# Ceiling-mounted four-axis SCARA robot arm

## Who needs it and why
Packing plants that sort and pack small goods over conveyors. The conveyors fill the floor, so the arm has to hang. The plants run, maintain and repair the robots themselves.

## Volume and cost
- 200 a year
- Works cost at most 7,000 euros, without the control cabinet

## Work to be done
- Payload 8.4 kg with gripper, up to 0.05 kg m² about the tool axis
- Reach 480 mm all round the column; inner limit 310 mm or less from the shoulder axis
- Stroke 200 mm
- Speeds: shoulder 500°/s, elbow 600°/s, lift 1,000 mm/s, tool rotation 2,000°/s reached in 0.2 s
- Transfers run with the load raised at least 100 mm: arm stretched, full payload, 0 to 500°/s at the shoulder in 0.3 s
- Repeatability 0.025 mm

## Limits
- Mass 55 kg
- With the arm stretched, at most 180 mm behind the shoulder axis, so that a neighbouring robot can work close by
- IP55; no loose cables or hoses outside
- After an emergency stop the load stays up, and a person at the arm can lower it by hand
- A damaged cable or hose can be changed singly

## What it fits
- Drop column: 260 mm square end plate, four M12 on a 200 mm square, two 8 mm pins on the centre line, 112 and 116 mm either side of the pattern's centre
- Free height above the mounting face, beside the column: 115 mm
- Lowest tool face: 600 mm below the mounting face
- Tool: ISO 9409-1-40-4-M6
- Existing cabinet: 230 V drives for 2,850 W of motors in all, size 16B plug with a 45 mm high hood
- For the gripper: three 6 mm air lines at 0.6 MPa, twelve signals at 30 V, 1 A

## Design

## What 600 mm under the column leaves

Heights here count up from the lowest tool face, so the mounting face is at 600. Two 240 mm links give the reach. With ±110° at the elbow, the inner limit is 2 × 240 × cos 55° = 275 mm.

The hard case is the stretched transfer. 500°/s in 0.3 s is 29 rad/s². At full speed the tool also feels 8.73² × 0.48 = 36.6 m/s² inward.

| Choice | Taken | Rejected, and why |
|---|---|---|
| Outer arm | Above the inner arm's tip | Below: 261 mm of housing under a tip at 187 ends 74 mm below the tool face. Even without the 215 mm pedestal, only 141 mm remains for a 200 mm stroke |
| Shoulder motor | Beside the axis, on a belt | On the axis: it closes the hollow shaft that the cables need |
| Lift and rotation | One ball screw spline | Separate screw and spline: a second shaft and a moving carriage in the nose |
| Shoulder stop | Trailing ring | Fixed stop: a 24° lug and a 16° tab leave only ±160° |
| Arm links | Sand castings | Milled from solid: long cutting of deep hollows. Die casting: dies too dear for 200 a year |

The tool shaft, raised 200 mm, stands above the mounting face. Its cap tops out at 699. With the elbow fully folded, the cap passes about 214 mm from the shoulder axis; the end plate's farthest corner is at 194 mm.

## Torque at shoulder and elbow

Link masses are estimates: outer arm 18 kg, shaft and collar 1.6 kg.

- **Shoulder:** 10 kg × 0.48² + 18 kg × 0.35² = 4.5 kg m²; × 29 rad/s² = 131 N m. The size 25 reducer peaks at 127 N m, so the shoulder gets size 32, with 281 N m. These are point masses; the remaining 150 N m serves the inner arm and the outer arm's spread about its own centre.
- **Elbow:** with the same point masses, its own swing to 600°/s in 0.3 s takes (10 × 0.24² + 18 × 0.11²) × 35 = 28 N m. Holding against the shoulder's start takes (10 × 0.24 × 0.48 + 18 × 0.11 × 0.35) × 29 = 54 N m. Size 25 peaks at 127 N m.

Both are hollow strain wave units, 50 to 1, whose own bearings carry the arms. That saves separate joint bearings and serves the cost aim. The motors are 1,500 and 750 W, on 1 to 1 belts. A belt ahead of the reducer costs little accuracy: 0.01 mm of tooth play at 35 mm radius, divided by 50, moves the tool 0.003 mm.

The shoulder motor stands upright 77.5 mm behind the axis, which keeps the arm's rear within about 160 mm.

## A full circle, with cables through the middle

A lug on the arm takes the tab of a loose steel ring along. The ring's ears meet rubber at ±181°, and its tab meets the pedestal's metal at ±184°. There, 281 N m at 69 mm radius presses on 12 × 7.94 mm: 43 MPa.

Cables and air tubes run through plastic sleeves of 30 and 23.5 mm bore. Between ties they have 515 mm of free length at the shoulder and 320 mm at the elbow. The twist is 184° / 0.515 m = 357°/m and 110° / 0.32 m = 344°/m, in cable rated for 360.

## One shaft that lifts and turns

The hollow 20 mm shaft has a 20 mm lead. Turning its screw nut lifts it; turning its spline nut rotates it, and the lift motor must then follow, or the shaft climbs its thread.

- **Lift:** 10 kg at 10 m/s² needs 98 + 100 = 198 N. The 400 W motor gives 1.27 N m × 2π / 0.02 m = 399 N, or 340 N after losses. The nut, pulleys and rotor must be spun up too, for which the drive can peak at 800 N. 1,000 mm/s is 3,000 rpm.
- **Rotation:** 0.05 kg m² × 175 rad/s² = 8.7 N m. Two belts, 54:18 and 60:18, make 10 to 1 from a 200 W motor: 5.7 N m rated, 12.5 N m peak. At that peak the last belt carries 12.5 / 0.0477 = 262 N.
- **Spline nut:** at 100 mm lift, 8.4 kg × 39 m/s² × 0.212 m = 69 N m at the tool face. The controller's limit is 100 N m. The other 31 N m / 328 N let the payload's centre lie up to about 90 mm below the face, less for the shaft's own mass.

Both motors have spring brakes. With only the screw nut held, the load would spiral down. A lit button on the hood releases both. Unbraked, the load would drop on a hand below; both motors' windings must be shorted whenever their drives are off, and the sinking speed be tested.

## Materials and processes at 200 a year

Mass decides the metal. The inner arm's casting is about 2.8 litres; in iron it would add some 12 kg and break the 55 kg limit.

| Pieces | Material | Process and what it asks |
|---|---|---|
| Pedestal, inner arm, outer arm frame | A356 | Cored sand casting, milled; 6 mm walls in the arms, 2° draft, stock on pads |
| Bowl, elbow cover, nose cover | A356 | Sand casting, milled; walls from 4 mm |
| Hood, shaft cap | PC-ABS V0 | Injection moulding, 3 mm walls; the cap needs two slides |
| Elbow ring, nut and countershaft carriers | 6061-T6 | Turned, milled |
| Motor mount, tool duct | 6061-T6 | Milled |
| Five driven pulleys | 6061-T6 | Turned, hobbed |
| Seal running rings | Stainless 420 | Turned, hardened, ground |
| Countershaft, spacer, stop collar, eccentrics | C45 | Turned; all but the spacer also milled or drilled |
| Stop dog, tool collar | 42CrMo4 | Milled; turned |
| Plates, brackets, trailing ring | S235, DC01 | Laser cut, some bent or tapped |
| Cable sleeves | Acetal | Turned |
| Gaskets, buffers | EPDM, NBR | Cut from sheet |
| Arm board | FR4 | Etched, components placed |

The hood's mould is dear at this volume, but 3 mm of plastic weighs about a third of 4 mm of aluminium, at the end of the arm where mass costs torque.

Bought: motors, reducers, ball screw spline, belts, flanged pulleys, bearings, seals, connectors and fittings.

## Keeping water out

Lip seals of 110 and 90 mm run on the hardened rings, which can be replaced without scrapping a casting or the elbow ring. Covers sit on gaskets. The pedestal's lid has an O-ring and a gutter with two drains. A wiper scrapes the shaft at the nose; its grooves stay open.

## Assembly and repair

1. Fit the cable bracket and the shoulder reducer into the inner arm, then the shoulder motor from below.
2. Build the outer arm on the bench. The nut carrier is slotted, so it slides onto the shaft between the nuts, and neither nut leaves the shaft.
3. Lower the outer arm onto the elbow ring and screw it from below.
4. Thread the harness line by line.
5. Fit the nose cover, hood and cap, then the pedestal; close the inner arm's underside and the lid, and set the zeros.

The outer arm's leads part at a bracket in the inner arm. Its M12 sockets measure 16.2 mm over corners and pass the 23.5 mm sleeve beside the thinner leads, but only before the air tubes and the 8 mm signal cable are in. A spare lead therefore comes with one plug loose: the old lead, its plugs cut off, draws the bare end through, and the plug is fitted then. On the gripper's signal lead the loose one is the M12 socket. Gripper lines end in a duct fixed to the frame, so the nose cover comes off with no line on it. Every belt is tensioned by an eccentric on one of the screws that hold its motor or countershaft.

## Check against the brief

| Target | Verdict |
|---|---|
| Payload 8.4 kg | Met in lift force, 98 N to hold against 340 N rated; stretched transfer to be tested. Question to the buyer: does the payload's centre lie within about 90 mm of the tool face, as the spline nut's limit asks? |
| Reach 480 mm all round | **Missed behind the column.** The cabinet's plug stands in the outer arm's way, so beyond ±130° the elbow stays folded 80° to 100°; directly behind, reach is 368 mm. The connector plate must sit deeper in the pedestal, until the arm clears the plug. Still open is whether the lines behind it find room, and whether the cabinet's cable can leave between the arm's hood and the end plate |
| Inner limit 310 mm | Met, 275 mm |
| Stroke 200 mm | Met, with 2 mm below and 8 mm above before rubber |
| Speeds | Drives set for 570, 670 and 2,400°/s and 1,150 mm/s; to be tested |
| 500°/s in 0.3 s; tool rotation in 0.2 s | To be tested; 131 of 281 N m before the inner arm, 8.7 of 12.5 N m |
| Repeatability 0.025 mm | To be tested |
| Mass 55 kg | Met, 47 kg before cables and grease |
| 180 mm behind the axis, arm stretched | Met, about 160 mm |
| 115 mm above the mounting face | Met, 99 mm |
| Column, tool face, tool flange, plug, air and signals | Met: four 14 mm holes on the 200 mm square, pins 112 and 116 mm from its centre, tool face 600 mm down, four M6 on 40 mm, a 16B housing, three 6 mm tubes on 10 bar fittings, twelve pins for 30 V, 1 A. The tool collar needs 59 mm round its locking bush; its lowest 5 mm are turned to the standard's 50 mm, so tools can centre there or on the 25 mm recess. The air lines end in M5 ports, so each gripper tube needs an M5 fitting for 6 mm; the flow through it is to be tested |
| 230 V, 2,850 W | Met: 1,500 + 750 + 400 + 200 W |
| IP55 | **Missed at the shaft**, whose bare grooves pass under the wiper and let water in. A bellows with a turning end must cover it and fold round the tool collar, which rises to 8 mm below the nose's buffer; whether the folds fit there is to be worked out. Elsewhere to be tested |
| No loose lines | Met down to the nose; **missed below it**, where the gripper's own lines hang free. Question to the buyer: may they, since the shaft's 10 mm bore can't take three 6 mm tubes? |
| Load stays up, lowered by hand | Brakes and button provided, holding to be tested. **Lowering by hand missed** until both motors' windings are shorted with their drives off. Question to the buyer: do the cabinet's drives do that? The sinking speed is then to be tested; release needs the cabinet's 24 V |
| Single lines changed | Met. Each line is a piece of its own. At the elbow a spare lead's bare end, 5 to 8 mm thick, takes the room of the line that it replaces; with its 16.2 mm socket on, the air tubes and the signal cable would have to come out first. The shoulder motor's 26 mm power plug passes its 30 mm sleeve only ahead of the other lines, so at the shoulder every new lead goes up from below, its contacts not yet snapped into the connector |
| 7,000 euros | Not costed yet; parts and assembly must be priced before release. Served by sand castings, laser-cut plates and reducers with their own bearings |

Trade-offs that remain:

- With full payload right down, the tool is held to 35 m/s², so a stretched arm can't run at 500°/s there.
- Cable twist sits just under its rating. At the shoulder's metal stop, 4 mm less free length would reach it, so the ties must be set to a gauged length.
- The shoulder, elbow and lift belts ring the harness; changing one means unplugging lines and cutting ties.
- After a full-speed hit on a stop, rubber, stop pieces and reducer must be inspected and changed as needed.

The model below doesn't have the deeper plug, the bellows or the shorted windings yet. These hold up its release, as do the costing and the buyer's answers.

design.py (build123d, millimetres) builds the pieces and their assembly, and ends with product, the parts list, where each made piece names the folder of its shop programs. Its other words: bodies: what moves as one, the first standing still; joins: how the copies of a body hold; joints: a tree, each at 0 in the pose drawn; after: joints that move first; stops: copies that meet at the end of a range; couples: gears, screws, belts and cables; followers: pushed along until they touch; cables: drawn only; order: each copy with the way it comes from, and how far; show: about six seconds of the product at work; stands: false if it is held, hung or bolted down; mounted: what a wall, door or bench holds; pushed: stays until it is moved on; yearly: how many are made in a year; spec: the ratings, loads, sizes and flows of such a product; aside: pushed off its place meanwhile; drives: what moves each axis; tools: tool points with their payload; unit: two parts of one bought reducer or screw. Part 1 of 5:

FILE: design.py
"""Ceiling-mounted four-axis SCARA: 480 mm reach, 200 mm stroke, 8.4 kg payload."""

import functools
import math
from types import SimpleNamespace

from build123d import *


# ---------------------------------------------------------------- axes and levels
# Castings and covers are drawn with x = 0 on their own joint's axis and at their true heights.
INNER_LINK, OUTER_LINK = 240, 240
QUILL_X = -OUTER_LINK  # from the elbow
STROKE = 200
MOUNT_Z = 600  # mounting face
FLANGE_Z = 578  # underside of the mounting flange
BARREL_Z, COLLAR_Z = 394, 388  # lower ends of the pedestal's barrel and collar
NECK_Z = 385  # top of the shoulder
BEAM_EDGE_Z, BEAM_CROWN = 257, 7
ARM_BOTTOM_Z = 168.5
SLOPE_X, SLOPE = -106, 7.8  # the beam's underside rises from here toward the elbow
ELBOW_Z, RING_Z = 269.5, 282  # tops of the elbow boss and of its ring
BOSS_Z = 285  # lower end of the outer arm's boss
FRAME_Z, TAIL_Z, RIM_Z = 296, 318, 381  # outer arm: underside, underside of the tail, rim
NOSE_Z = 248
DECK_Z = 495  # the hood's low front
FOAM_T, FOAM_GAP = 3, 2  # gaskets of the plastic covers, as cut and as squeezed
CAP_Z, CAP_FLANGE_Z = DECK_Z + FOAM_GAP, 512
GASKET_T, GASKET_GAP = 1, 0.85  # those of the metal covers

# ---------------------------------------------------------------- outer shapes
BARREL_R, COLLAR_R, ELBOW_R, RING_R = 92, 87, 76, 70
CAST_WALL, COVER_WALL, HOOD_WALL = 6, 4, 3
DRAFT = 2  # of ledges, from the castings' parting on the middle plane
BOW = 200  # radius of a blunt end in plan


def slope_z(x):
    return ARM_BOTTOM_Z + (SLOPE_X - x) * math.tan(math.radians(SLOPE))


# A row is a plan at one height: (z, front, back) or (z, front, back, waist). An end is (x, half width, corner radius),
# round where the last two are equal; a waist is (x, radius). A list of (x, z) in place of z tilts the row.
FLANGE_ROWS = [(572, (-132, 108, 30, 900), (104, 108, 30, 900)), (578, (-136, 112, 32, 900), (108, 112, 32, 900)), (581, (-141, 117, 37, 900), (113, 117, 37, 900)),
               (587, (-144, 120, 40, 900), (116, 120, 40, 900)), (MOUNT_Z, (-144, 120, 40, 900), (116, 120, 40, 900))]
SHIELD_ROWS = [(440, (-97, 86, 64), (95, 94, 94), (0, 94.5)), (564, (-117, 92, 60), (97, 96, 96), (0, 96.5)), (571, (-121, 95, 60), (100, 99, 99), (0, 99.5)),
               (576, (-127, 100, 60), (105, 104, 104), (0, 104.5)), (580, (-135, 107, 62), (110, 109, 109), (0, 109.5))]
PEDESTAL_ROOM_ROWS = [(404, (-85, 84, 84), (85, 84, 84)), (458, (-85, 84, 84), (85, 84, 84)), (470, (-93, 86, 86), (85, 84, 84)), (570, (-109, 88, 88), (85, 84, 84)),
                      (583, (-72, 71, 71), (72, 71, 71))]
BEAM_ROWS = [([(-317, 186), (158, 116)], (-308, 68, 68), (138, 83, 50), (-10.5, 85)),
             ([(-317, 208), (-250, 201), (-17, 207), (158, 225)], (-316, ELBOW_R, ELBOW_R), (158, 96, 55), (-10.5, 98)),
             (BEAM_EDGE_Z, (-316, ELBOW_R, ELBOW_R), (152, 94, 55), (-10.5, 97))]
SHOULDER_ROWS = [(BEAM_EDGE_Z, (-107.5, 97, 97), (152, 94, 55)), (281, (-106.5, 96.5, 96.5), (148, 93, 54)), (351, (-102, 91, 91), (135, 86, 52)), (358, (-85, 84, 84), (128, 80, 48))]
NECK_ROWS = [(310, (-89.5, 89.5, 89.5), (138.5, 75, 75)), (NECK_Z, (-COLLAR_R, 86.5, 86.5), (COLLAR_R, 86.5, 86.5))]
BOWL_TOP_Z = ARM_BOTTOM_Z - GASKET_GAP
BOWL_ROWS = [(76.5, (-5, 40, 40), (120, 58, 38)), (79, (-39, 56, 56), (141, 69, 45)), (153, (-105, 85.5, 85.5), (146.5, 88, 52)), (BOWL_TOP_Z, (-105.5, 86, 86), (147.5, 88.5, 52))]
BOWL_PANEL_ROWS = [([(65, 81), (118, 90)], (52, 59, 6, 900), (118, 63, 34)), (150, (52, 82, 6, 900), (129, 82, 43))]
FRAME_ROWS = [(288, (-299.5, 55, 44), (104, 67, 40), (-95, 71.5)), (302, (-301.5, 62, 50), (111, 76, 47), (-95, 81)), (RIM_Z, (-306.5, 66, 52), (112, 80, 48), (-95, 85))]
FRAME_BAND, BAND_X = 3.5, -146  # the raised band along frame and hood, and where it begins at the rim
HOOD_Z = RIM_Z + FOAM_GAP
SKIRT_ROWS = [(HOOD_Z, (-306.5, 66, 52), (112, 80, 48), (-95, 85)), (475, (-301, 62, 50), (107, 77, 48), (-95, 81.5))]
DECK_ROWS = [(400, (-300, 60, 48), (-60, 72, 20)), (493, (-291.7, 57, 44), (-60, 70, 20)), (DECK_Z, (-290, 55.5, 43), (-62, 68, 19))]
HUMP_ROWS = [(400, (-197, 72, 42), (109, 78, 48)), (440, (-197, 72, 42), (107, 76.5, 48)), ([(-113, 538), (100, 543)], (-113, 68, 38), (101, 71, 46)),
             ([(-113, 541), (100, 546)], (-108, 61, 33), (94, 64, 41))]
HOOD_PANEL_ROWS = [(460, (12, 72, 6, 900), (102, 73, 48)), ([(38, 538), (89, 529)], (18, 61, 6, 900), (89, 63, 38))]
CAP_X = -222
CAP_ROWS = [(508, (-288.3, 40, 40), (-156, 40, 40), (CAP_X, 41.6)), (696, (-272.5, 35, 35), (-158, 35, 35), (-220, 36.4)), (699, (-255, 22, 22), (-170, 22, 22), (-216, 23))]
CAP_PANEL_ROWS = [(602, (-220, 36.8, 6, 900), (-158.5, 35.8, 35.8)), ([(-202, 694), (-174, 690)], (-219, 34, 6, 900), (-174, 32, 32))]
NOSE_TOP_Z = FRAME_Z - GASKET_GAP
NOSE_ROWS = [(NOSE_Z, (-298.7, 56.5, 47), (-100, 37, 26)), ([(-310, 251), (-240, 251), (-92, 271)], (-299, 57, 47), (-92.7, 44, 28)), (NOSE_TOP_Z, (-300, 58, 48), (-92, 46, 26))]
NOSE_STEP = (-298, 279)  # x and z of the step in its front
ELBOW_COVER_ROWS = [([(-59, -26), (59, -36)], (-59, 58, 58), (60, 58, 44)), (0, (-69, 68, 68), (69, 68, 54))]  # square to the sloping underside
ELBOW_COVER_EDGE, BOSS_BLEND, BOSS_BLEND_REACH = 4, 5, 46  # radius of its lower edge; radius of the blends of the outer arm's boss, and the front one's reach each way in degrees

# Side views that bound the raised layers: corners (x, z, half width of the skin there, lean of the ledge), anticlockwise.
SHIELD_EDGE = [(-150, 467, 30, 0), (-99, 458, 40, 0), (-78, 452, 75, 0.2), (-26, 443, 92, 0.3), (-18, 448, 92, 0.3), (24, 552, 92, 0.3), (31, 558, 90, 0.3), (69, 568, 65, 0), (130, 583, 30, 0), (130, 595, 30, 0), (-150, 595, 30, 0)]
PORT_NOTCH = [(-160, 370, 0, 0), (130, 370, 0, 0), (130, 397, 0, 0), (69, 407, 60, 0), (69, 569, 60, 0), (130, 584, 0, 0), (130, 610, 0, 0), (-160, 610, 0, 0)]
SHOULDER_EDGE = [(-130, 240, 0, 0), (170, 240, 0, 0), (170, 310, 0, 0), (142, 314, 20, 0), (60, 327, 88, 0), (53, 331, 88, 0), (42, 349, 88, 0), (30, 362, 88, 0), (-130, 362, 0, 0)]
BOWL_EDGE = [(-120, 65, 0, 0), (58, 65, 70, 0), (66.5, 127, 80, 0), (70, 131, 80, 0), (160, 144, 0, 0), (160, 180, 0, 0), (-120, 180, 0, 0)]
BAND_EDGE = [(-254, 292, 62, 1.2), (-147, 292, 76, 0.3), (-110, 340, 81, 0.5), (60, 360, 80, 0.5), (100, 364, 56, 0.3), (130, 367, 10, 0), (130, 389, 10, 0), (100, 391, 56, 0.6),
             (60, 393, 80, 0.8), (-127, 401, 82, 1.2)]
FRAME_UNDERSIDE = [(-320, 294, 76, 0), (-88, 294, 76, 0), (-80, 297, 76, 0), (-50, 297, 76, 0), (-39, TAIL_Z + 1, 76, 0), (72, TAIL_Z + 1, 76, 0), (100, 333, 56, 0), (125, 346, 20, 0), (125, 400, 0, 0),
                   (-320, 400, 0, 0)]
SKIRT_EDGE = [(-330, 370, 0, 0), (130, 370, 0, 0), (130, 417, 10, 0), (100, 420, 56, 0), (55, 425, 79, 0.2), (-140, 454, 78, 0.7), (-235, 467, 66, 0.5), (-262, 452, 60, 0), (-297, 430, 25, 0),
              (-314, 402, 5, 0)]
HUMP_EDGE = [(-220, 390, 0, 0), (125, 390, 0, 0), (125, 469, 10, 0), (41, 479, 74, 0), (37, 483, 74, 0), (27, 556, 70, 0), (-220, 556, 0, 0)]
CAP_EDGE = [(-300, 480, 0, 0), (-145, 480, 0, 0), (-145, 612, 10, 0), (-192, 617, 42, 0), (-207, 705, 38, 0), (-300, 705, 0, 0)]

# ---------------------------------------------------------------- bought units
# Hollow strain wave units, sizes 32 and 25: origin on the flange's seat, output up.
UNIT_32 = SimpleNamespace(flange=147, flange_t=11, pcd=132, screw=5, body=115, depth=32.5, out_z=25, in_z=-39.5, bore=36, shaft=44, wave=80, out_d=97, out_pcd=72, in_d=54, in_pcd=45, in_screw=4, out_thread=7.5)
UNIT_25 = SimpleNamespace(flange=115, flange_t=9, pcd=102, screw=4, body=90, depth=27.5, out_z=21, in_z=-33.5, bore=29, shaft=35, wave=61, out_d=76, out_pcd=57, in_d=42, in_pcd=35.5, in_screw=3, out_thread=6)
UNIT_RATIO, UNIT_SCREWS, IN_THREAD = 50, 12, 4.5
WAVE_Z = (-20, -8)  # the wave generator's ends
# Servo motors with 100, 80 and 60 mm flanges: origin on the flange, shaft up; the 60s have a tapped shaft end. A socket is (side in degrees, offset along that side, depth under the flange).
J1_MOTOR = SimpleNamespace(side=100, flange_t=10, pilot=95, pcd=115, screw=8, body=112, length=155, cap=66, shaft=19, shaft_l=45, key=6, tapped=False, sockets={"round": (180, 16, 72), "encoder": (180, -20, 92)})
J2_MOTOR = SimpleNamespace(side=80, flange_t=8, pilot=70, pcd=90, screw=6, body=72, length=97, cap=60, shaft=19, shaft_l=35, key=6, tapped=False, sockets={"power": (90, 11, 56), "encoder": (90, -11, 56)})
J3_MOTOR = SimpleNamespace(side=60, flange_t=7, pilot=50, pcd=70, screw=5, body=95, length=120, cap=52, shaft=14, shaft_l=30, key=5, tapped=True, sockets={"power": (90, -9, 77), "brake": (180, -9, 76), "encoder": (180, 9, 76)})
J4_MOTOR = SimpleNamespace(side=60, flange_t=7, pilot=50, pcd=70, screw=5, body=78, length=103, cap=52, shaft=14, shaft_l=30, key=5, tapped=True, sockets={"encoder": (0, -9, 62), "power": (0, 9, 62), "brake": (180, 0, 68)})
# Their angled plugs, none of which enters the socket of another kind: width and height of the body, and the spigot's two sides.
PLUG_KINDS = {"power": (15, 13, (9, 9)), "encoder": (12, 11, (11, 7)), "brake": (9, 9, (12.5, 4.5))}
SOCKET_H, PLUG_L, PLUG_NOSE = 4, 15, 15
ROUND_PLUG_D, ROUND_PLUG_L, ROUND_SPIGOT, ROUND_SOCKET_H = 26, 48, 16, 18  # M23, on an angled socket: the shoulder motor's power
# Ball screw spline 20 x 20: each nut has a flanged support ring, and a rotor that takes the pulley.
QUILL_D, QUILL_BORE, QUILL_L, QUILL_LEAD, QUILL_Z = 20, 10, 470, 20, 6
NUT_BODY, NUT_FLANGE, NUT_PCD, ROTOR_D, ROTOR_PCD = 56, 72, 64, 40, 31
SCREW_NUT = SimpleNamespace(flange_t=6, body=24, rotor_out=14, rotor_l=45)
SPLINE_NUT = SimpleNamespace(flange_t=7, body=36, rotor_out=15, rotor_l=63)
BEARING_D, BEARING_OD, BEARING_W = 15, 32, 9  # 6002
J1_SEAL, J2_SEAL, WIPER = (110, 150, 12), (90, 120, 12), (QUILL_D, 28, 5)  # shaft, bore, width
CIRCLIP = SimpleNamespace(t=1.2, width=2.6, lug=4, gap=3.6, groove=19, slot=1.3)  # DIN 471, 20 x 1.2
BUSH_D, BUSH_L, BUSH_PCD = 47, 20, 34  # keyless bush 20 x 47
PITCH = {3: 0.5, 4: 0.7, 5: 0.8, 6: 1, 8: 1.25}
CLEAR = {3: 3.4, 4: 4.5, 5: 5.5, 6: 6.6, 8: 9}
HEAD = {3: (5.5, 2.5), 4: (7, 3), 5: (8.5, 4), 6: (10, 5), 8: (13, 6)}  # ISO 4762: head, key
WASHER = {5: (5.3, 10, 1), 6: (6.4, 12, 1.6)}  # ISO 7089
LARGE_WASHER, HEAVY_WASHER, TOOTHED_WASHER = (6.4, 18, 1.6), (6.4, 17, 3), (4.3, 8, 0.9)  # ISO 7093, DIN 7349, DIN 6797 A
END_SCREW, END_THREAD, END_WASHER = 5, 10, (5.3, 20, 1.5)  # under each pulley that hangs on the end of a shaft
SCREW_SEAL = (4.5, 7, 1)  # bonded seal M4
LIMITER_D, LIMITER_FLANGE = 7, (12, 1)  # compression limiter M4
LUG_T, LUG_REACH, LUG_D = 1.6, 14, 4.2  # ring terminal 2.5 mm2, M4: palm, stud to the barrel's end, barrel
BELT_PITCH = 5
# Belt forms: back and land from the pitch line; the tooth's root, tip and height; grams a metre for each mm of width; flank angle of the pulleys' hob.
T5 = SimpleNamespace(name="T5", back=0.58, land=0.42, tooth=(2.65, 1.8, 1.2), grams=2.4, hob=14.5)
AT5 = SimpleNamespace(name="AT5", back=0.89, land=0.61, tooth=(3.62, 2.5, 1.2), grams=3.4, hob=20)
HOB_MODULE, GROOVE_PLAY = 1.5, 0.01  # hobbed oversize and topped, so that the groove just takes the belt's tooth: the zero-gap form with involute flanks
PULLEY_HUB, SHORT_HUB, PULLEY_RIM = 8, 6, 1.5  # of the bought, flanged pulleys
DRILL_POINT = 140
LEAD_IN = 0.5
STOCK = 2  # on cast pads
SPOT_D, SPOT_RUN = 19.05, 8  # the cutter that faces them, and its travel


def ring(d, count, start=0, x=0, y=0):
    """Spots on a bolt circle."""
    return [(x + d / 2 * math.cos(math.radians(start + 360 * k / count)), y + d / 2 * math.sin(math.radians(start + 360 * k / count))) for k in range(count)]


def pairs(*spots):
    """Each spot and its mirror image."""
    return [(x, side * y) for x, y in spots for side in (-1, 1)]


def pattern(spots, z, way, d, depth, kind="drill", through=False, pitch=None, plane=Plane.XY):
    """Like holes at the spots of a plane, from height z, upward (way 1) or downward (-1). kind: drill, tap or ream."""
    return SimpleNamespace(spots=spots, z=z, at=[plane.from_local_coords((x, y, z)) for x, y in spots], way=plane.z_dir * way, d=d, depth=depth, kind=kind, through=through, pitch=pitch or PITCH.get(d))


def pitch_r(teeth):
    return teeth * BELT_PITCH / math.tau


def belt_drive(form, at, heading, teeth, far_teeth, length, width, z, turn=0):
    """A belt from the plain pulley at `at` to a flanged one: where that one stands, and how it is turned to mesh."""
    r1, r2, c = pitch_r(teeth), pitch_r(far_teeth), length / 4
    for _ in range(30):
        a = math.asin((r1 - r2) / c)
        c = (length - r1 * (math.pi + 2 * a) - r2 * (math.pi - 2 * a)) / (2 * math.cos(a))
    first = (math.pi / 2 - a - math.radians(turn - heading)) * r1 % BELT_PITCH
    far_turn = heading + math.degrees(math.pi / 2 - a - (first - c * math.cos(a)) % BELT_PITCH / r2)
    far = (at[0] + c * math.cos(math.radians(heading)), at[1] + c * math.sin(math.radians(heading)))
    return SimpleNamespace(form=form, at=at, far=far, heading=heading, teeth=teeth, far_teeth=far_teeth, length=length, width=width, z=z, c=c, a=a, first=first, far_turn=far_turn % (360 / far_teeth))


def over_rims(belt):
    """The length of a belt's flanged pulley, without its hub."""
    return belt.width + 2 + 2 * PULLEY_RIM


def pulley_end_z(belt):
    """The lower face of a belt's flanged pulley."""
    return belt.z - over_rims(belt) / 2


# ---------------------------------------------------------------- shoulder drive
J1_SEAT_Z, J1_WEB_Z = 350, 336
J1_OUT_Z, J1_IN_Z = J1_SEAT_Z + UNIT_32.out_z, J1_SEAT_Z + UNIT_32.in_z
J1_BELT = belt_drive(AT5, (0, 0), 0, 44, 44, 375, 16, 304.5)
J1_PAD_Z, J1_PLATE_T = 276.5, 7.94
J1_PADS = pairs((52, 64), (98, 64))
J1_MOTOR_Z = J1_PAD_Z - J1_PLATE_T
PILOT_DEPTH = 2.5  # of the recesses that centre parts on the units
FIT = 0.03  # play of a pilot
OUT_DOWEL_ANGLE, J1_DOWEL, J2_DOWEL = 15, (5, 12), (4, 10)  # each clocks a unit's output, between two screws
WEAR_WALL, WEAR_TIGHT, WEAR_CORNER, WEAR_LEAD = 4, 0.08, 0.8, (2.6, 4.5)  # hard rings under the lip seals; DIN 3760's lead-in of 30 degrees: height, length
J1_SPIGOT_D, J1_SPIGOT_Z = J1_SEAL[0] - 2 * WEAR_WALL + WEAR_TIGHT, J1_OUT_Z - PILOT_DEPTH
# The shoulder turns more than once round, so its stop trails: a lug on the neck takes the tab of a loose ring along.
# The ring's two ears first squeeze a bumper each, in walled pockets of the pedestal; the tab then lands on the pedestal's metal, 12 x 8, which takes the drive's peak at 43 MPa.
J1_STOP, J1_HARD_STOP = 181, 184  # where rubber is met, and where metal
NECK_LUG_R, NECK_LUG_SPAN, TAB_SPAN = (76, 83.5), 24, 16  # spans in degrees
TRAIL = J1_STOP - 180 + (NECK_LUG_SPAN + TAB_SPAN) / 2  # the ring's travel each way, to the rubber
TRAIL_T, TRAIL_DEPTH, TRAIL_R, TRAIL_PLAY = 7.94, 8.5, (55, 62.5), 0.2
TRAIL_GROOVES = [(TRAIL_R[0], 63.2), (75.2, 84.3)]  # of the ring and of the lug
TAB_POCKET_SPAN = TAB_SPAN + 2 * (TRAIL + J1_HARD_STOP - J1_STOP)
EAR_ANGLES, EAR_SPAN, EAR_R, J1_BUMPER_SPAN = (30, 150), 12, 71.5, 14
EAR_POCKET_R, EAR_POCKET_CORNER, EAR_POCKET_SPAN = (58.5, 72.3), 4.5, EAR_SPAN + 2 * (TRAIL + J1_BUMPER_SPAN)
NECK_LUG_Z = COLLAR_Z + TRAIL_DEPTH - 1
BUMPER_T, BUMPER_PLAY = 8, 0.3

# ---------------------------------------------------------------- elbow drive
J2_SEAT_Z, J2_WEB_Z = 316, 332
J2_OUT_Z, J2_IN_Z = J2_SEAT_Z - UNIT_25.out_z, J2_SEAT_Z - UNIT_25.in_z
J2_BELT = belt_drive(T5, (0, 0), 0, 32, 32, 275, 16, 356)
J2_PAD_Z, PLATE_T = 374, 6.35
J2_PADS = pairs((34, 61), (74, 53))
J2_MOTOR_Z = J2_PAD_Z + PLATE_T
ELBOW_PAD_Z, ELBOW_PAD_R, RING_PILOT_D, RING_PILOT_L = 250, 35, 44, 4
RING_DOWEL = (0, -55)
RING_SEAL, RING_SEAL_GROOVE = (75, 2.5), (3.175, 2)  # O-ring: bore, cord; its groove: width, depth
J2_SPIGOT_D = J2_SEAL[0] - 2 * WEAR_WALL + WEAR_TIGHT
# The elbow's stop: a steel dog, let into a pad on the frame's far side, runs in a groove of the ring with a bumper at each end.
J2_STOP, J2_BUMPER_L = 110.5, 6  # where rubber is met
STOP_GROOVE, STOP_DEPTH, STOP_CORNER = (49, 68), 9, 3.2
DOG_W, DOG_NOSE_R, DOG_HEAD_Y, DOG_CORNER, DOG_PLAY = 32, (50, 67.5), (63, 86), 5, 0.5
DOG_Z, DOG_HEAD_Z, DOG_SEAT_Z = RING_Z - STOP_DEPTH + DOG_PLAY, RING_Z + DOG_PLAY, BOSS_Z + 8
DOG_SHOULDER_Z = BOSS_Z - 0.2  # clear of rim and seal
DOG_SPOTS, DOG_PAD = [(-8, 77.5), (8, 77.5)], (56, 42)
ZERO_PIN_D, ZERO_PIN_Z = 4, 277.5  # at the elbow's zero a gauge pin passes through the ring's wall into the dog

# ---------------------------------------------------------------- lift and roll drives
QUILL = (QUILL_X, 0)
TOWER_R, TOWER_Z, FRAME_FLOOR_Z = 45, 376, 304
TOWER_FOOT_R, TOWER_FOOT_Z = 55, 318
NUT_CARRIER_D, NUT_CARRIER_FLANGE, NUT_CARRIER_PCD, NUT_CARRIER_SLOT = 74, (96, 8), 84, 21  # it passes the nuts' flanges, and its slot the quill
J3_BELT = belt_drive(T5, QUILL, 9.2, 32, 32, 500, 10, 394.5)
J3_PADS = [(-100, 67), (-50, 67)]
J3_MOTOR_Z = pulley_end_z(J3_BELT) + J3_MOTOR.shaft_l  # shaft and pulley end flush, on the end washer
MOUNT_T, MOUNT_FOOT_Y, MOUNT_EDGE_Y, MOUNT_L = 8, 59, 75.5, 72
ROLL_BELT = belt_drive(AT5, QUILL, 0, 60, 18, 420, 25, 273.5)
COUNTER = ROLL_BELT.far
J4_BELT = belt_drive(AT5, COUNTER, -35, 54, 18, 330, 16, 336.5, ROLL_BELT.far_turn)
J4_MOTOR_Z = pulley_end_z(J4_BELT) + J4_MOTOR.shaft_l
J4_PAD_Z = J4_MOTOR_Z - PLATE_T
J4_PADS = [*pairs((-21, 61)), (-116, -63)]  # all open from above, beside the motors
# The countershaft's carrier is screwed under the frame, so that its screws and its eccentric lie open when the nose cover is off.
CARRIER_D, CARRIER_L, CARRIER_PAD_Z, CARRIER_FLANGE = 39, 36, 310, (41, 76, 6)  # flange: over its flats, diameter, thickness
CARRIER_Z = FRAME_Z - CARRIER_FLANGE[2]
CARRIER_SPOTS = pairs((8, 28), (-10, 28))
SLIDE = 4  # of every belt adjustment
# Each belt is tensioned by an eccentric that turns on the first of its plate's screws, in a slot across the belt; that screw then locks it.
THROW, ECCENTRIC_D, ECCENTRIC_L, ECCENTRIC_FLANGE, ECCENTRIC_HEXAGON = 1.5, {5: 10, 6: 11}, 5.5, (16, 2), (13, 3)
ECCENTRIC_H = ECCENTRIC_FLANGE[1] + ECCENTRIC_HEXAGON[1]
COUNTER_END_D, COUNTER_TOP_Z, KEY_W, KEY_DEPTH = 14, 345, 5, 3
COUNTER_Z, COUNTER_SHOULDER_Z = pulley_end_z(ROLL_BELT) + 0.5, pulley_end_z(ROLL_BELT) + over_rims(ROLL_BELT)  # the end screw clamps the pinion to the shoulder
COUNTER_KEYS = [(ROLL_BELT.z, 20), (J4_BELT.z, 12)]  # middle, length
LINE_HOLE_AT, LINE_HOLE_D = (-174, 0), 34
STOP_COLLAR_D, STOP_COLLAR_L, STOP_SCREW_X, STOP_SEAT_Y, STOP_HEAD_D, STOP_SLIT = 46, 14, 15.5, 8, 9.5, 1.5
# The quill's lower stop: its collar lands with two buffers on a fixed seat, which stands over the lift pulley on three of the screw nut's screws.
SEAT_D, SEAT_SPACER, BUFFER_T, BUFFER_GAP = 80, (4.3, 8, 20), 10, 2
FORK_X, FORK_GAP, FORK_PRONG = (43.5, 57), 26, 5  # on the seat: it keeps the tool's lines in the middle of the lift belt's loop
NUT_SPOTS = ring(NUT_PCD, 6, 30)
SEAT_SPOTS, SEAT_Z = NUT_SPOTS[::2], TOWER_Z + SCREW_NUT.flange_t + SEAT_SPACER[2]
STOP_COLLAR_Z = SEAT_Z + PLATE_T + BUFFER_GAP + 2 * BUFFER_T
CIRCLIP_Z = STOP_COLLAR_Z + STOP_COLLAR_L
TOOL_D, TOOL_L, TOOL_Z = 59, 31, 0
TOOL_PCD, TOOL_RECESS, TOOL_RIM = 40, (25, 4), (50, 5)  # ISO 9409-1-40-4-M6, centred by its recess or its rim; the rim ends below the collar's pin
CLOCK_PIN, CLOCK_PIN_Z = (3, 24), 8.5  # from the collar's far side into a slot in the quill's end

# ---------------------------------------------------------------- covers and fittings
FLANGE_RELIEF = (-98, 70, 1)  # from, to, depth
BOLT_SEAT_D, BOLT_SEAT_Z = 24, 581.5
PEDESTAL_FLOOR_Z, PEDESTAL_PAD_R, SHELF_Z = 408, 43, 413
LID_D, LID_Z, LID_T, HATCH_R = 178, 593, 3.04, 72
LID_SEAL = (150, 2.5)  # O-ring, in a groove like the elbow's; the lid is screwed down on metal
GUTTER_D, GUTTER_Z, DRAIN_Y, DRAIN_W = 188, 591.5, 35, 9.525  # round the lid, with two drains to the flange's front
PORT_X, PORT_Z, PORT_L, PORT_W, PORT_T, PORT_WALL_X = 66, 488, 152, 110, 3.04, 57
PORT_WINDOW = (128, 86, 8)
PORT = Plane((PORT_X, 0, PORT_Z), (0, 0, 1), (1, 0, 0))
PORT_SPOTS = pairs((-67, 49), (0, 49), (67, 49))
POWER_AT, POWER_CUTOUT, POWER_SCREWS = (0, -12), (82, 35), (103, 32)  # size 16B bulkhead housing
POWER_SPOTS = [(POWER_AT[0] + a * POWER_SCREWS[0] / 2, POWER_AT[1] + b * POWER_SCREWS[1] / 2) for a in (-1, 1) for b in (-1, 1)]
AIR_SPOTS = [(11 + 22 * k, 32) for k in range(3)]
MODULE_W = 14.6  # of the insert's four modules
USER_AT, USER_CUTOUT, USER_SHELL, USER_SCREWS = (-34, 32), (28.8, 11.4), (27.5, 10.7), 33.3  # D-sub 15, IEC 60807-3
USER_SPOTS = [(USER_AT[0] + a * USER_SCREWS / 2, USER_AT[1]) for a in (-1, 1)]
EARTH_AT = (-57, 17.5)
MARK = (5, 15, 409.5)  # zero mark of the shoulder: width, length, height
NECK_RIB = (10, 90, 340)  # its mate on the neck, which runs on over the pedestal's collar: width, reach, foot
WEAR_FLANGE = (125, 1.5)  # the step under the pedestal's collar
BOWL_SPOTS, BOWL_SEAT_Z = pairs((-84, 42), (138, 22)), 157
ELBOW_FACE = Plane((-INNER_LINK, 0, slope_z(-INNER_LINK))).rotated((0, SLOPE, 0))
ELBOW_COVER_SPOTS, ELBOW_COVER_SEAT = [(-60, 0), *pairs((27, 59))], -11
NOTCH_W, NOTCH_BOSS_D, NOTCH_RUN = 12.7, 21, (10, 14)  # round its screw heads; those at the sides open toward the back
ELBOW_HATCH = (0, (-INNER_LINK - 48, 47, 47), (-INNER_LINK + 62, 47, 17))
COUNTERBORE_D, BOSS_D = 7.94, 14
NOSE_SPOTS, NOSE_SEAT_Z = pairs((-281, 38), (-109, 17)), 269
BELT_ROOM_D, BELT_ROOM_Z = 101, 257.5  # milled out of the front bosses for the roll belt
WIPER_BOSS_D, WIPER_Z, NOSE_PAD_Z, NOSE_FLOOR_Z = 34, 250, 255, 257
TOP_BUFFER_D, TOP_BUFFER_Z, TOP_BUFFER_T = 47, 245, 8  # the ring round the quill, which is its upper stop
TOOL_SOCKET_AT, TOOL_AIR_SPOTS = (-178.5, 0), [(-159.5, 0), *pairs((-165, 13.5))]
# They sit in a duct that hangs from the frame inside the roll belt's loop, 2 from its teeth, and looks out through a window of the nose cover
DUCT_CORNERS, DUCT_CORNER, DUCT_WALL, DUCT_FLOOR_Z = [(-190.5, 30), (-151.5, 17)], 8.5, 2, 255
DUCT_FLANGE, DUCT_SPOTS, DUCT_CUT = (84, 5, 6), pairs((-172, 36)), (-156, CARRIER_Z - 1)  # flange: width, thickness, corner; x and z of the cut that clears the carrier
DUCT_SEAL, DUCT_GROOVE, DUCT_GROOVE_Z, WINDOW_PLAY, WINDOW_LEAD = (46, 2), (2.7, 1.4), 250, 0.2, 1  # O-ring: bore, cord; its groove: width, depth
TOOL_SOCKET_L, TOOL_SOCKET_TAIL, OUTLET_L = 11, 15, 14
FRONT_PLATE = SimpleNamespace(plane=Plane((-304.5, 0, 351), (0, 0, 1), (-1, 0, 0)), size=(54, 40), spots=pairs((-16, 14), (23, 14)), window=((-5, 0), 14, 42))
TAIL_PLATE = SimpleNamespace(plane=Plane((110, 0, 341), (0, 0, 1), (1, 0, 0)), size=(40, 54), spots=pairs((-6, 20)), window=((6, 0), 20, 14))
INSPECTION_T, FRONT_FACE_Z, TAIL_FACE_Z = 1.9, 320, 364  # the milled faces under them end at these heights
HOOD_SPOTS, WELL_D, WELL_WALL, WELL_FLOOR, WELL_DRAFT = pairs((-205, 44), (5, 52)), 14, 2, 3, 0.55
WELL_PLUG_Z, WELL_PLUG_L = 543.5, 8  # flush in the two wells that the cap doesn't cover
KNOB_AT, KNOB_PAD_D, KNOB_Z, KNOB_PAD_T = (3, 0), 46, 546.5, 3
CAP_FLANGE, CAP_WALL, TUCK = (136, 108, 40), 3, (36, 39.6, 17)  # the flanks tuck in above the flange: half length, half width, lean
CAP_SPOTS = pairs((CAP_X - 44, 41), (CAP_X + 44, 41))
DECK_OPENING, CAP_POST_D = (104, 60), 7.5

# ---------------------------------------------------------------- harness and board
J1_SLEEVE = SimpleNamespace(d=34, bore=30, flange=56, screw=4, spots=ring(46, 2), seat=PEDESTAL_FLOOR_Z, length=119)
J2_SLEEVE = SimpleNamespace(d=27, bore=23.5, flange=43, screw=3, spots=ring(35.5, 2, 90), seat=ELBOW_Z - RING_PILOT_L, length=105)
SLEEVE_FLANGE_T, SLEEVE_PLAY = 3, 0.1
J1_BUNDLE_R, J2_BUNDLE_R = 13.5, 10.5
BRACKET_W, BRACKET_T, BRACKET_TIP, TIE_SPAN, TIE_HOLE, BRACKET_SCREWS = 30, 1.9, 14, 16, 5.5, 16
# Brackets: from the upright's back to the screws, from the foot to the tie, the tie's offset toward one edge, and the angle of its two holes.
HARNESS_BRACKET, PEDESTAL_BRACKET, ELBOW_MAST = (SimpleNamespace(reach=reach, tie=tie, offset=offset, turn=turn) for reach, tie, offset, turn in ((20, 50, 8, 90), (27, 61, 0, 0), (20, 108, 0, 0)))
LOOP_R, LOOP_Z = 33, 542  # the bundle's free arch in the pedestal
PEDESTAL_BRACKET_X = -2 * LOOP_R - J1_BUNDLE_R - BRACKET_T
SHOULDER_BRACKET_X, ELBOW_BRACKET_X = -28, -INNER_LINK + 45
SHOULDER_TIE_X, ELBOW_TIE_X = SHOULDER_BRACKET_X - HARNESS_BRACKET.offset, ELBOW_BRACKET_X + HARNESS_BRACKET.offset
TIE_W, TIE_T = 4.8, 1.3
# The junction, at which the harness parts, stands at the edge of the bowl's opening: the five plugs in one row, with a finger's room between their nuts, and the air unions above them.
# A line's cell is (y, z) in pitches from the trunk.
JUNCTION_X, JUNCTION_Z, JUNCTION_PITCH, JUNCTION_T, JUNCTION_EDGE = -118, 203, 30, 3.04, 11
JUNCTION_CELLS = {"J4 power": (-2, 0), "user": (-1, 0), "trunk": (0, 0), "J3 power": (1, 0), "J2 power": (2, 0), "air 1": (-1.5, 1), "air 2": (-0.5, 1), "air 3": (0.5, 1)}
POWER_LINES, SIGNAL_LINES, AIR_LINES = ("J2 power", "J4 power", "J3 power"), ("trunk", "user"), ("air 1", "air 2", "air 3")
JUNCTION_SPOT = {name: (y * JUNCTION_PITCH, z * JUNCTION_PITCH) for name, (y, z) in JUNCTION_CELLS.items()}
JUNCTION_STEM, JUNCTION_FOOT, JUNCTION_SPOTS = (-56, 29), (-196, -7), [(-188, 1), (-188, 21)]  # the stem's sides; the foot's front edge and near side
SOCKET_HOLE, SOCKET_FLAT = 12.1, 5.25  # cut-out of a rear-mounted M12 socket, 11.3 over its flat
JUNCTION_NOSE, JUNCTION_TAIL, JUNCTION_PLUG_L = 12, JUNCTION_T + 14, 36
TOWER_TIE_Z, TOOL_LINE_R, TOOL_LINE_ANGLE = J4_BELT.z, TOWER_R + 3.1, 7.4  # the tool's lines are tied against the tower where they pass J4's belt
PEDESTAL_EARTH, EARTH_BOSS_D, EARTH_SEAT_Z = (0, 55), 16, 413
J1_EARTH, J2_EARTH = (2, 31), (54, 51)  # on the motor plates, which lie on bare pads
BOARD_AT, BOARD_SIZE, BOARD_T, STANDOFF_L = (-151, 0), (46, 124), 1.6, 30
BOARD_SPOTS = pairs((-17, 56), (17, 56))
CELL_AT, CELL_PEGS = (0, -1), 16.95  # the holder of the back-up cell
BOARD_Z = TOWER_Z + STANDOFF_L
BOARD_SOCKETS = {"trunk": (-15, -33), "J2": (0, -33), "J4": (14, -33), "J3": (14, 26), "J3 brake": (3, 42), "J4 brake": (0, -49), "button": (-14, 33)}
BOARD_PADS = [(BOARD_AT[0] + x, y) for x, y in BOARD_SPOTS]


def bracket_spots(x, y):
    return [(x - BRACKET_SCREWS / 2, y), (x + BRACKET_SCREWS / 2, y)]


# ---------------------------------------------------------------- hole patterns
MOUNT_HOLES = pattern(pairs((-114, 100), (86, 100)), MOUNT_Z, -1, 14, 26, through=True)  # M12 on a 200 square
MOUNT_DOWELS = pattern([(-126, 0), (102, 0)], MOUNT_Z, -1, 8, 10, "ream")
LID_THREADS = pattern(ring(167, 8, 22.5), LID_Z, -1, 4, 7, "tap")
PORT_THREADS = pattern(PORT_SPOTS, 0, -1, 4, 10, "tap", True, plane=PORT)
J1_OUT_HOLES = pattern(ring(UNIT_32.out_pcd, UNIT_SCREWS), J1_OUT_Z, 1, CLEAR[5], PEDESTAL_FLOOR_Z - J1_OUT_Z, through=True)
J1_DOWEL_HOLE = pattern(ring(UNIT_32.out_pcd, 1, OUT_DOWEL_ANGLE), J1_OUT_Z, 1, J1_DOWEL[0], J1_DOWEL[1] - 5, "ream")
SHELF_THREADS = pattern(pairs((PEDESTAL_BRACKET_X + PEDESTAL_BRACKET.reach, BRACKET_SCREWS / 2)), SHELF_Z, -1, 4, 9, "tap")
J1_SLEEVE_THREADS = pattern(J1_SLEEVE.spots, J1_SLEEVE.seat, -1, J1_SLEEVE.screw, 10, "tap")
PEDESTAL_EARTH_THREAD = pattern([PEDESTAL_EARTH], EARTH_SEAT_Z, -1, 4, 9, "tap")
J1_CASE_THREADS = pattern(ring(UNIT_32.pcd, UNIT_SCREWS), J1_SEAT_Z, -1, 5, J1_SEAT_Z - J1_WEB_Z, "tap")
J1_PAD_THREADS = pattern(J1_PADS, J1_PAD_Z, 1, 6, 14, "tap")
BOWL_THREADS = pattern(BOWL_SPOTS, ARM_BOTTOM_Z, 1, 4, 10, "tap")
J2_OUT_HOLES = pattern(ring(UNIT_25.out_pcd, UNIT_SCREWS, x=-INNER_LINK), ELBOW_Z, -1, CLEAR[4], ELBOW_Z - ELBOW_PAD_Z, through=True)
ARM_DOWEL = pattern([(RING_DOWEL[0] - INNER_LINK, RING_DOWEL[1])], ELBOW_Z, -1, 5, 6, "ream")
ELBOW_TIE_THREADS = pattern(bracket_spots(ELBOW_BRACKET_X, -J2_BUNDLE_R - HARNESS_BRACKET.reach) + JUNCTION_SPOTS, ELBOW_PAD_Z, 1, 4, 7, "tap")
ELBOW_COVER_THREADS = pattern(ELBOW_COVER_SPOTS, 0, 1, 4, 10, "tap", plane=ELBOW_FACE)
RING_HOLES = pattern(ring(UNIT_25.out_pcd, UNIT_SCREWS), J2_OUT_Z, -1, CLEAR[4], J2_OUT_Z - ELBOW_Z, through=True)
J2_SLEEVE_THREADS = pattern(J2_SLEEVE.spots, J2_SLEEVE.seat, 1, J2_SLEEVE.screw, 7, "tap")
RING_DOWEL_HOLE = pattern([RING_DOWEL], RING_Z, -1, 5.03, RING_Z - ELBOW_Z, "ream", True)
J2_CASE_THREADS = pattern(ring(UNIT_25.pcd, UNIT_SCREWS), J2_SEAT_Z, 1, 4, 9, "tap")
J2_DOWEL_HOLE = pattern(ring(UNIT_25.out_pcd, 1, -OUT_DOWEL_ANGLE), J2_OUT_Z, -1, J2_DOWEL[0], J2_DOWEL[1] - 5, "ream")
FAR_SIDE = Plane((0, 0, 0), (-1, 0, 0), (0, 1, 0))  # a spot is (-x, z), a height is y
RING_ZERO_HOLE = pattern([(0, ZERO_PIN_Z)], RING_R, -1, ZERO_PIN_D, RING_R - STOP_GROOVE[1] + 0.5, "ream", True, plane=FAR_SIDE)
DOG_ZERO_HOLE = pattern([(0, ZERO_PIN_Z)], DOG_NOSE_R[0], 1, ZERO_PIN_D, DOG_NOSE_R[1] - DOG_NOSE_R[0], "ream", True, plane=FAR_SIDE)
DOG_HOLES = pattern(DOG_SPOTS, DOG_HEAD_Z, 1, CLEAR[6], DOG_SEAT_Z - DOG_HEAD_Z, through=True)
DOG_THREADS = pattern(DOG_SPOTS, DOG_SEAT_Z, 1, 6, 17, "tap")
SPLINE_NUT_THREADS = pattern(NUT_SPOTS, FRAME_Z, 1, 4, 12, "tap")
SCREW_NUT_THREADS = pattern(NUT_SPOTS, TOWER_Z, -1, 4, 15, "tap")
NUT_CARRIER_HOLES = pattern(ring(NUT_CARRIER_PCD, 4, 45), FRAME_Z, 1, CLEAR[4], NUT_CARRIER_FLANGE[1], through=True)
NUT_CARRIER_THREADS = pattern(ring(NUT_CARRIER_PCD, 4, 45, QUILL_X), FRAME_Z + NUT_CARRIER_FLANGE[1], 1, 4, 14, "tap")
NOSE_THREADS = pattern(NOSE_SPOTS, FRAME_Z, 1, 4, 9, "tap")
CARRIER_THREADS = pattern([(COUNTER[0] + x, y) for x, y in CARRIER_SPOTS], FRAME_Z, 1, 5, CARRIER_PAD_Z - FRAME_Z, "tap", True)
DUCT_THREADS = pattern(DUCT_SPOTS, FRAME_Z, 1, 4, FRAME_FLOOR_Z - FRAME_Z, "tap", True)
DUCT_HOLES = pattern(DUCT_SPOTS, FRAME_Z, -1, 4.2, DUCT_FLANGE[1], through=True)  # a close fit, which locates it
J2_PAD_THREADS = pattern(J2_PADS, J2_PAD_Z, -1, 5, 11, "tap")
J3_PAD_THREADS = pattern(J3_PADS, TOWER_Z, -1, 6, 18, "tap")
J4_PAD_THREADS = pattern(J4_PADS, J4_PAD_Z, -1, 5, 11, "tap")
HOOD_THREADS = pattern(HOOD_SPOTS, TOWER_Z, -1, 4, 13, "tap")
BOARD_THREADS = pattern(BOARD_PADS, TOWER_Z, -1, 3, 8, "tap")
FRAME_SIDE_THREADS = [pattern(p.spots, 0, -1, 3, 7, "tap", plane=p.plane) for p in (FRONT_PLATE, TAIL_PLATE)]
FRAME_WINDOWS = [pattern([p.window[0]], 0, -1, *p.window[1:], through=True, plane=p.plane) for p in (FRONT_PLATE, TAIL_PLATE)]
BOWL_HOLES = pattern(BOWL_SPOTS, BOWL_TOP_Z, -1, CLEAR[4], BOWL_TOP_Z - BOWL_SEAT_Z, through=True)
ELBOW_COVER_HOLES = pattern(ELBOW_COVER_SPOTS, 0, -1, CLEAR[4], -ELBOW_COVER_SEAT, through=True)
NOSE_HOLES = pattern(NOSE_SPOTS, NOSE_TOP_Z, -1, CLEAR[4], NOSE_TOP_Z - NOSE_SEAT_Z, through=True)
DUCT_PORTS = [pattern([TOOL_SOCKET_AT], NOSE_Z, 1, 16.5, DUCT_FLOOR_Z - NOSE_Z, through=True), pattern(TOOL_AIR_SPOTS, NOSE_Z, 1, 10, DUCT_FLOOR_Z - NOSE_Z, "tap", True, 1)]
PORT_PLATE_THREADS = [pattern(spots, PORT_T, -1, d, PORT_T, "tap", True, pitch) for spots, d, pitch in ((AIR_SPOTS, 12, 1), (USER_SPOTS, 3, None), ([*POWER_SPOTS, EARTH_AT], 4, None))]
ROLL_MARK = pattern([(QUILL_X, TOOL_D / 2)], NOSE_Z, 1, 3, 1)  # at the roll's zero the end of the collar's pin stands under it
TOOL_THREADS = pattern(ring(TOOL_PCD, 4, 45), 0, 1, 6, TOOL_L - BUSH_L, "tap", True)
TOOL_PIN_HOLE = pattern(ring(TOOL_PCD, 1), 0, 1, 6, 7, "ream")
CLOCK_PIN_HOLE = pattern([(0, CLOCK_PIN_Z)], TOOL_D / 2, -1, CLOCK_PIN[0], (TOOL_D - QUILL_D) / 2, "ream", True, plane=FAR_SIDE)
JUNCTION_FACE = Plane((JUNCTION_X, 0, JUNCTION_Z), (0, 1, 0), (1, 0, 0))
JUNCTION_THREADS = pattern([JUNCTION_SPOT[name] for name in AIR_LINES], 0, -1, 12, JUNCTION_T, "tap", True, 1, JUNCTION_FACE)

UP = (Align.CENTER, Align.CENTER, Align.MIN)
DOWN = (Align.CENTER, Align.CENTER, Align.MAX)


def level(z):
    return Plane.XY.offset(z)


def height(z, x):
    """The height of a row at x."""
    if not isinstance(z, list):
        return z
    (x0, z0), (x1, z1) = next((pair for pair in zip(z, z[1:]) if x <= pair[1][0]), z[-2:])
    return z0 + (z1 - z0) * (x - x0) / (x1 - x0)


def end_circles(way, x, half, r, bow=BOW):
    """The circles (x, y, radius) of one end of a plan, from the middle outward."""
    if r >= half:
        return [(x - way * half, 0, half)]
    return [(x - way * bow, 0, bow), (x - way * bow + way * math.sqrt((bow - r) ** 2 - (half - r) ** 2), half - r, r)]


def plan(z, front, back, waist=None):
    """One row as a closed outline of arcs and tangents, symmetric about y = 0."""
    circles = end_circles(-1, *front) + ([(waist[0], 0, waist[1])] if waist else []) + end_circles(1, *back)[::-1]
    turns = [(math.atan2(b[1] - a[1], b[0] - a[0]) + math.acos(round((a[2] - b[2]) / math.dist(a[:2], b[:2]), 9))) % math.tau for a, b in zip(circles, circles[1:])]

    def spot(circle, turn, side=1):
        x = circle[0] + circle[2] * math.cos(turn)
        return Vector(x, side * (circle[1] + circle[2] * math.sin(turn)), height(z, x))

    edges = [Edge.make_three_point_arc(spot(c, t, -1), spot(c, tip), spot(c, t)) for c, t, tip in ((circles[0], turns[0], math.pi), (circles[-1], turns[-1], 0))]
    for side in (1, -1):
        edges += [Edge.make_three_point_arc(spot(c, a, side), spot(c, (a + b) / 2, side), spot(c, b, side)) for c, a, b in zip(circles[1:], turns, turns[1:])]
        edges += [Edge.make_line(spot(a, t, side), spot(b, t, side)) for a, b, t in zip(circles, circles[1:], turns) if (spot(a, t) - spot(b, t)).length > 0.01]
    return Wire(edges)


def inset(row, wall, rise=0):
    """The row made smaller all round by wall, and moved up by rise."""
    z, front, back, *waist = row
    smaller = [(x + way * wall, half - wall, max(r - wall, 2), (bow[0] if bow else BOW) - wall) for way, (x, half, r, *bow) in ((1, front), (-1, back))]
    return ([(x, h + rise) for x, h in z] if isinstance(z, list) else z + rise, *smaller, *((x, r - wall) for x, r in waist))


def body(rows, wall=0, low=0, high=0):
    """The solid through the rows; with wall, the room in it. low and high move its first and its last row up."""
    rises = [low, *[0] * (len(rows) - 2), high]
    return Solid.make_loft([plan(*inset(row, wall, rise)) for row, rise in zip(rows, rises)], ruled=True)


def side_view(corners, wall=0, reach=135):
    """A side view drawn out both ways along y, with draft; where it leaves the skin, its faces lean as chamfers."""
    draft, ways = math.tan(math.radians(DRAFT)), []
    for a, b, c in zip(corners[-1:] + corners, corners, corners[1:] + corners[:1]):
        one, two = (Vector(q[1] - p[1], 0, p[0] - q[0]).normalized() for p, q in ((a, b), (b, c)))
        ways.append((one + two) / (1 + one.dot(two)))

    def section(depth, side):
        spots = []
        for (x, z, half, lean), way in zip(corners, ways):
            y = {"middle": 0, "foot": max(half - 6, 2), "crest": half + 8, "far": reach}[depth]
            spots.append(Vector(x, side * y, z) + way * (lean * min(max(half - y, -8), 6) + draft * (half - y) - wall))
        return Wire.make_polygon(spots)

    steps = ("foot", "crest", "far") if any(c[3] for c in corners) else ("far",)
    return Solid.make_loft([*(section(d, -1) for d in steps[::-1]), section("middle", 1), *(section(d, 1) for d in steps)], ruled=True)


def layer(rows, edge, wall=0, low=0, high=0):
    """A raised layer: the part of a body that lies within a side view."""
    with BuildPart() as part:
        add(body(rows, wall, low, high))
        add(side_view(edge, max(wall, 0)), mode=Mode.INTERSECT)
    return part.part

def pegs(spots, d, z0, z1, mode=Mode.ADD, taper=0):
    """Round bosses, or holes, at the spots, from z0 to z1."""
    with BuildSketch(level(z0)) as sketch:
        with Locations(*spots):
            Circle(d / 2)
    return extrude(sketch.sketch, amount=z1 - z0, taper=taper, mode=mode)


def holes(spots, d, z0, z1):
    return pegs(spots, d, z0, z1, Mode.SUBTRACT)


def turned(profile, x=0, y=0, mode=Mode.ADD):
    """A revolve of the (radius, z) corners about the upright axis through x, y."""
    return revolve(Face(Wire.make_polygon([(x + r, y, z) for r, z in profile])), Axis((x, y, 0), (0, 0, 1)), mode=mode)


def slab(shape, z0, z1, mode=Mode.ADD):
    """A flat outline drawn up from z0 to z1."""
    return extrude((Face(shape) if isinstance(shape, Wire) else shape).moved(Pos(0, 0, z0)), amount=z1 - z0, dir=(0, 0, 1), mode=mode)


def block(x0, x1, y0, y1, z0, z1, mode=Mode.ADD):
    return slab(Wire.make_polygon([(x0, y0), (x1, y0), (x1, y1), (x0, y1)]), z0, z1, mode)


def flat(row, wall=0):
    """A row's outline as a face on z = 0."""
    return Face(plan(0, *inset(row, wall)[1:]))


def slots(spots, run, width, angle=0):
    with BuildSketch() as sketch:
        with Locations(*spots):
            SlotCenterToCenter(run, width, rotation=angle)
    return sketch.sketch


def ribs(spots, width=BOSS_D):
    """Bosses that run out sideways into the wall."""
    return slots([(x, y + math.copysign(20, y)) for x, y in spots], 40, width, 90)


def rounded(corners, r):
    with BuildSketch() as sketch:
        add(Face(Wire.make_polygon(corners)))
        fillet(sketch.vertices(), r)
    return sketch.sketch


def sector(radii, middle, span, beyond=(0, 0)):
    """A part of a ring about the angle `middle`; beyond moves its two end faces on, parallel to themselves."""
    def arc(r):
        a, b = (middle + way * (span / 2 + math.degrees(math.asin(more / r))) for way, more in zip((-1, 1), beyond))
        return Edge.make_three_point_arc(*(ring(2 * r, 1, angle)[0] for angle in (a, (a + b) / 2, b)))

    inner, outer = (arc(r) for r in radii)
    return Face(Wire([inner, Edge.make_line(inner @ 1, outer @ 1), outer, Edge.make_line(outer @ 0, inner @ 0)]))


def groove(radii, z0, z1, x=0):
    turned([(radii[0], z0), (radii[1], z0), (radii[1], z1), (radii[0], z1)], x, mode=Mode.SUBTRACT)


def seal_groove(seal, z, x=0):
    """The groove of an O-ring in the face at z."""
    r, (width, deep) = sum(seal) / 2, RING_SEAL_GROOVE
    groove((r - width / 2, r + width / 2), z - deep, z, x)


def duct_outline(more=0):
    """The tool duct in plan, made larger all round by more."""
    (x0, half0), (x1, half1) = DUCT_CORNERS
    outline = rounded([(x0, -half0), (x1, -half1), (x1, half1), (x0, half0)], DUCT_CORNER).wire()
    return outline.offset_2d(more) if more else outline


def eccentric_place(spots, heading, side=1):
    """The axis of a plate's eccentric at half take-up: x points across the belt, away from the screw."""
    return Pos(*spots[0]) * Rot(0, 0, heading + 90 * side) * Pos(THROW, 0)


def eccentric_slot(spots, heading, screw, side=1, cutter=0):
    at = eccentric_place(spots, heading, side) * Pos(-THROW / 2, 0)
    return slots([tuple(at.position)[:2]], THROW + 1, ECCENTRIC_D[screw] + 0.1 - cutter, heading + 90)


def tap_drill(pattern):
    return round(pattern.d - pattern.pitch + 0.01, 1)


def drilled_depth(pattern):
    """How deep a blind hole is drilled, without the point."""
    return pattern.depth + (0 if pattern.through else {"drill": 0, "ream": 1, "tap": 2.5 * (pattern.pitch or 0)}[pattern.kind])


def drill(*patterns):
    """Cuts hole patterns; a blind hole goes on at the drill's size and ends in its point."""
    for p in patterns:
        profile = [(0, 0.01), (p.d / 2, 0.01), (p.d / 2, -p.depth - 0.5 * p.through)]
        if p.through:
            profile.append((0, -p.depth - 0.5))
        else:
            r, deep = (tap_drill(p) if p.kind == "tap" else round(p.d - 0.2, 1)) / 2, drilled_depth(p)
            profile += [(r, -p.depth), (r, -deep), (0, -deep - r / math.tan(math.radians(DRILL_POINT / 2)))]
        tool = Solid.revolve(Face(Wire.make_polygon([(r, 0, z) for r, z in profile])), 360, Axis.Z)
        add([tool.moved(Plane(at, z_dir=-p.way).location) for at in p.at], mode=Mode.SUBTRACT)


def seat(d, z, way, depth, x=0, y=0, lead=LEAD_IN):
    """A bore with its lead-in, from the face at z."""
    r = d / 2
    turned([(0, z), (r + lead, z), (r, z + way * lead), (r, z + way * depth), (0, z + way * depth)], x, y, Mode.SUBTRACT)


def mark_ribs(z0, z1):
    """The ribs by which the shoulder's zero is read, one on each side."""
    width, reach, _ = NECK_RIB
    return [Solid.extrude_taper(Face(Wire.make_rect(width + 1, z1 - z0, Plane((0, side * (reach - 6), (z0 + z1) / 2), (1, 0, 0), (0, side, 0)))), (0, 6 * side, 0), 5) for side in (-1, 1)]


@functools.cache
def pedestal_skin():
    with BuildPart() as skin:
        turned([(0, COLLAR_Z), (COLLAR_R, COLLAR_Z), (COLLAR_R, BARREL_Z - 0.5), (BARREL_R, BARREL_Z + 0.5), (BARREL_R, FLANGE_Z + 4), (0, FLANGE_Z + 4)])
        add(side_view(PORT_NOTCH), mode=Mode.INTERSECT)
        add([layer(SHIELD_ROWS, SHIELD_EDGE), *mark_ribs(COLLAR_Z, BARREL_Z + 2)])
        add(layer(FLANGE_ROWS, [(-160, FLANGE_Z + 1, 90, 0), (130, FLANGE_Z + 1, 90, 0), (130, MOUNT_Z + 10, 0, 0), (-160, MOUNT_Z + 10, 0, 0)]))
    return skin.part


def crown(wall=0, sink=0):
    """The arched top of the beam."""
    z = BEAM_EDGE_Z - wall - sink
    arches = [Wire([Edge.make_three_point_arc((x, -half, z), (x, 0, z + BEAM_CROWN), (x, half, z)), Edge.make_line((x, half, z), (x, -half, z))])
              for x, half in ((-INNER_LINK, ELBOW_R - 0.5 - wall), (-20, 95.5 - wall))]
    return Solid.make_loft(arches, ruled=True)


def underside(rise=0):
    """All that lies below the inner arm's flat and sloping underside."""
    outline = [(-330, slope_z(-330) + rise), (-330, 100), (170, 100), (170, ARM_BOTTOM_Z + rise), (SLOPE_X, ARM_BOTTOM_Z + rise)]
    return Solid.extrude(Face(Wire.make_polygon([(x, -120, z) for x, z in outline])), (0, 240, 0))


@functools.cache
def inner_arm_skin():
    """Before its underside is cut."""
    with BuildPart() as skin:
        add(body(BEAM_ROWS))
        add(layer(SHOULDER_ROWS, SHOULDER_EDGE))
        add(body(NECK_ROWS))
        pegs([(-INNER_LINK, 0)], 2 * ELBOW_R, BEAM_EDGE_Z, ELBOW_Z)
        add(crown())
    return skin.part


def bowl_shape(wall=0):
    with BuildPart() as shape:
        if wall:
            add(layer([inset(BOWL_ROWS[1], 1.5, wall - 1), inset(BOWL_ROWS[2], 1.5, 1), BOWL_ROWS[3]], BOWL_EDGE, wall, 0, 6))
            add(body([(z, (front[0] - wall, *front[1:]), back) for z, front, back in BOWL_PANEL_ROWS], wall + 0.5, wall))
        else:
            add(layer(BOWL_ROWS, BOWL_EDGE))
            add(body(BOWL_PANEL_ROWS))
    return shape.part


def boss_blends(corner, reach=182):
    """The fillet between the outer arm's boss and the underside at a corner of its side view: a half on each side, from the front round by reach degrees, leaning with the draft."""
    _, z, half, _ = corner
    z, size = z - half * math.tan(math.radians(DRAFT)) + 0.15, BOSS_BLEND
    r = RING_R + 2.5 * (z - size - BOSS_Z) / (TAIL_Z + 4 - BOSS_Z)
    with BuildSketch(Plane.XZ.rotated((0, 0, 180))) as section:
        with Locations((r - 2, z - size)):
            Rectangle(size + 1.5, size + 1, align=Align.MIN)
        with Locations((r + size - 0.3, z - size)):
            Circle(size, mode=Mode.SUBTRACT)
    with BuildPart() as blend:
        revolve(section.sketch.rotate(Axis.Z, -2), Axis.Z, reach + 2)
    near = split(blend.part.rotate(Axis((0, 0, z), (1, 0, 0)), -DRAFT), Plane.XZ, Keep.TOP, mode=Mode.PRIVATE)
    return [near, near.mirror(Plane.XZ)]


@functools.cache
def frame_skin():
    with BuildPart() as skin:
        add(layer(FRAME_ROWS, FRAME_UNDERSIDE))
        add(layer([inset(FRAME_ROWS[0], -2, 10), inset(FRAME_ROWS[1], -FRAME_BAND, 2), inset(FRAME_ROWS[2], -FRAME_BAND)], BAND_EDGE))
        turned([(0, BOSS_Z), (RING_R, BOSS_Z), (RING_R + 2.5, TAIL_Z + 4), (0, TAIL_Z + 4)])
        add([*boss_blends(FRAME_UNDERSIDE[3], BOSS_BLEND_REACH), *boss_blends(FRAME_UNDERSIDE[4])])
    return skin.part


def hood_shape(wall=0):
    with BuildPart() as shape:
        add(layer(SKIRT_ROWS, SKIRT_EDGE, wall, -bool(wall)))
        add(body(DECK_ROWS[:2], wall, 0, 2 - wall) if wall else body(DECK_ROWS))
        add(layer(HUMP_ROWS[:3], HUMP_EDGE, wall + 1, 0, 3 - wall) if wall else layer(HUMP_ROWS, HUMP_EDGE))
        add(body(HOOD_PANEL_ROWS, wall, 0, -wall))
        add(layer([inset(row, -FRAME_BAND) for row in SKIRT_ROWS], BAND_EDGE, wall, -0.5 * bool(wall)))
    return shape.part
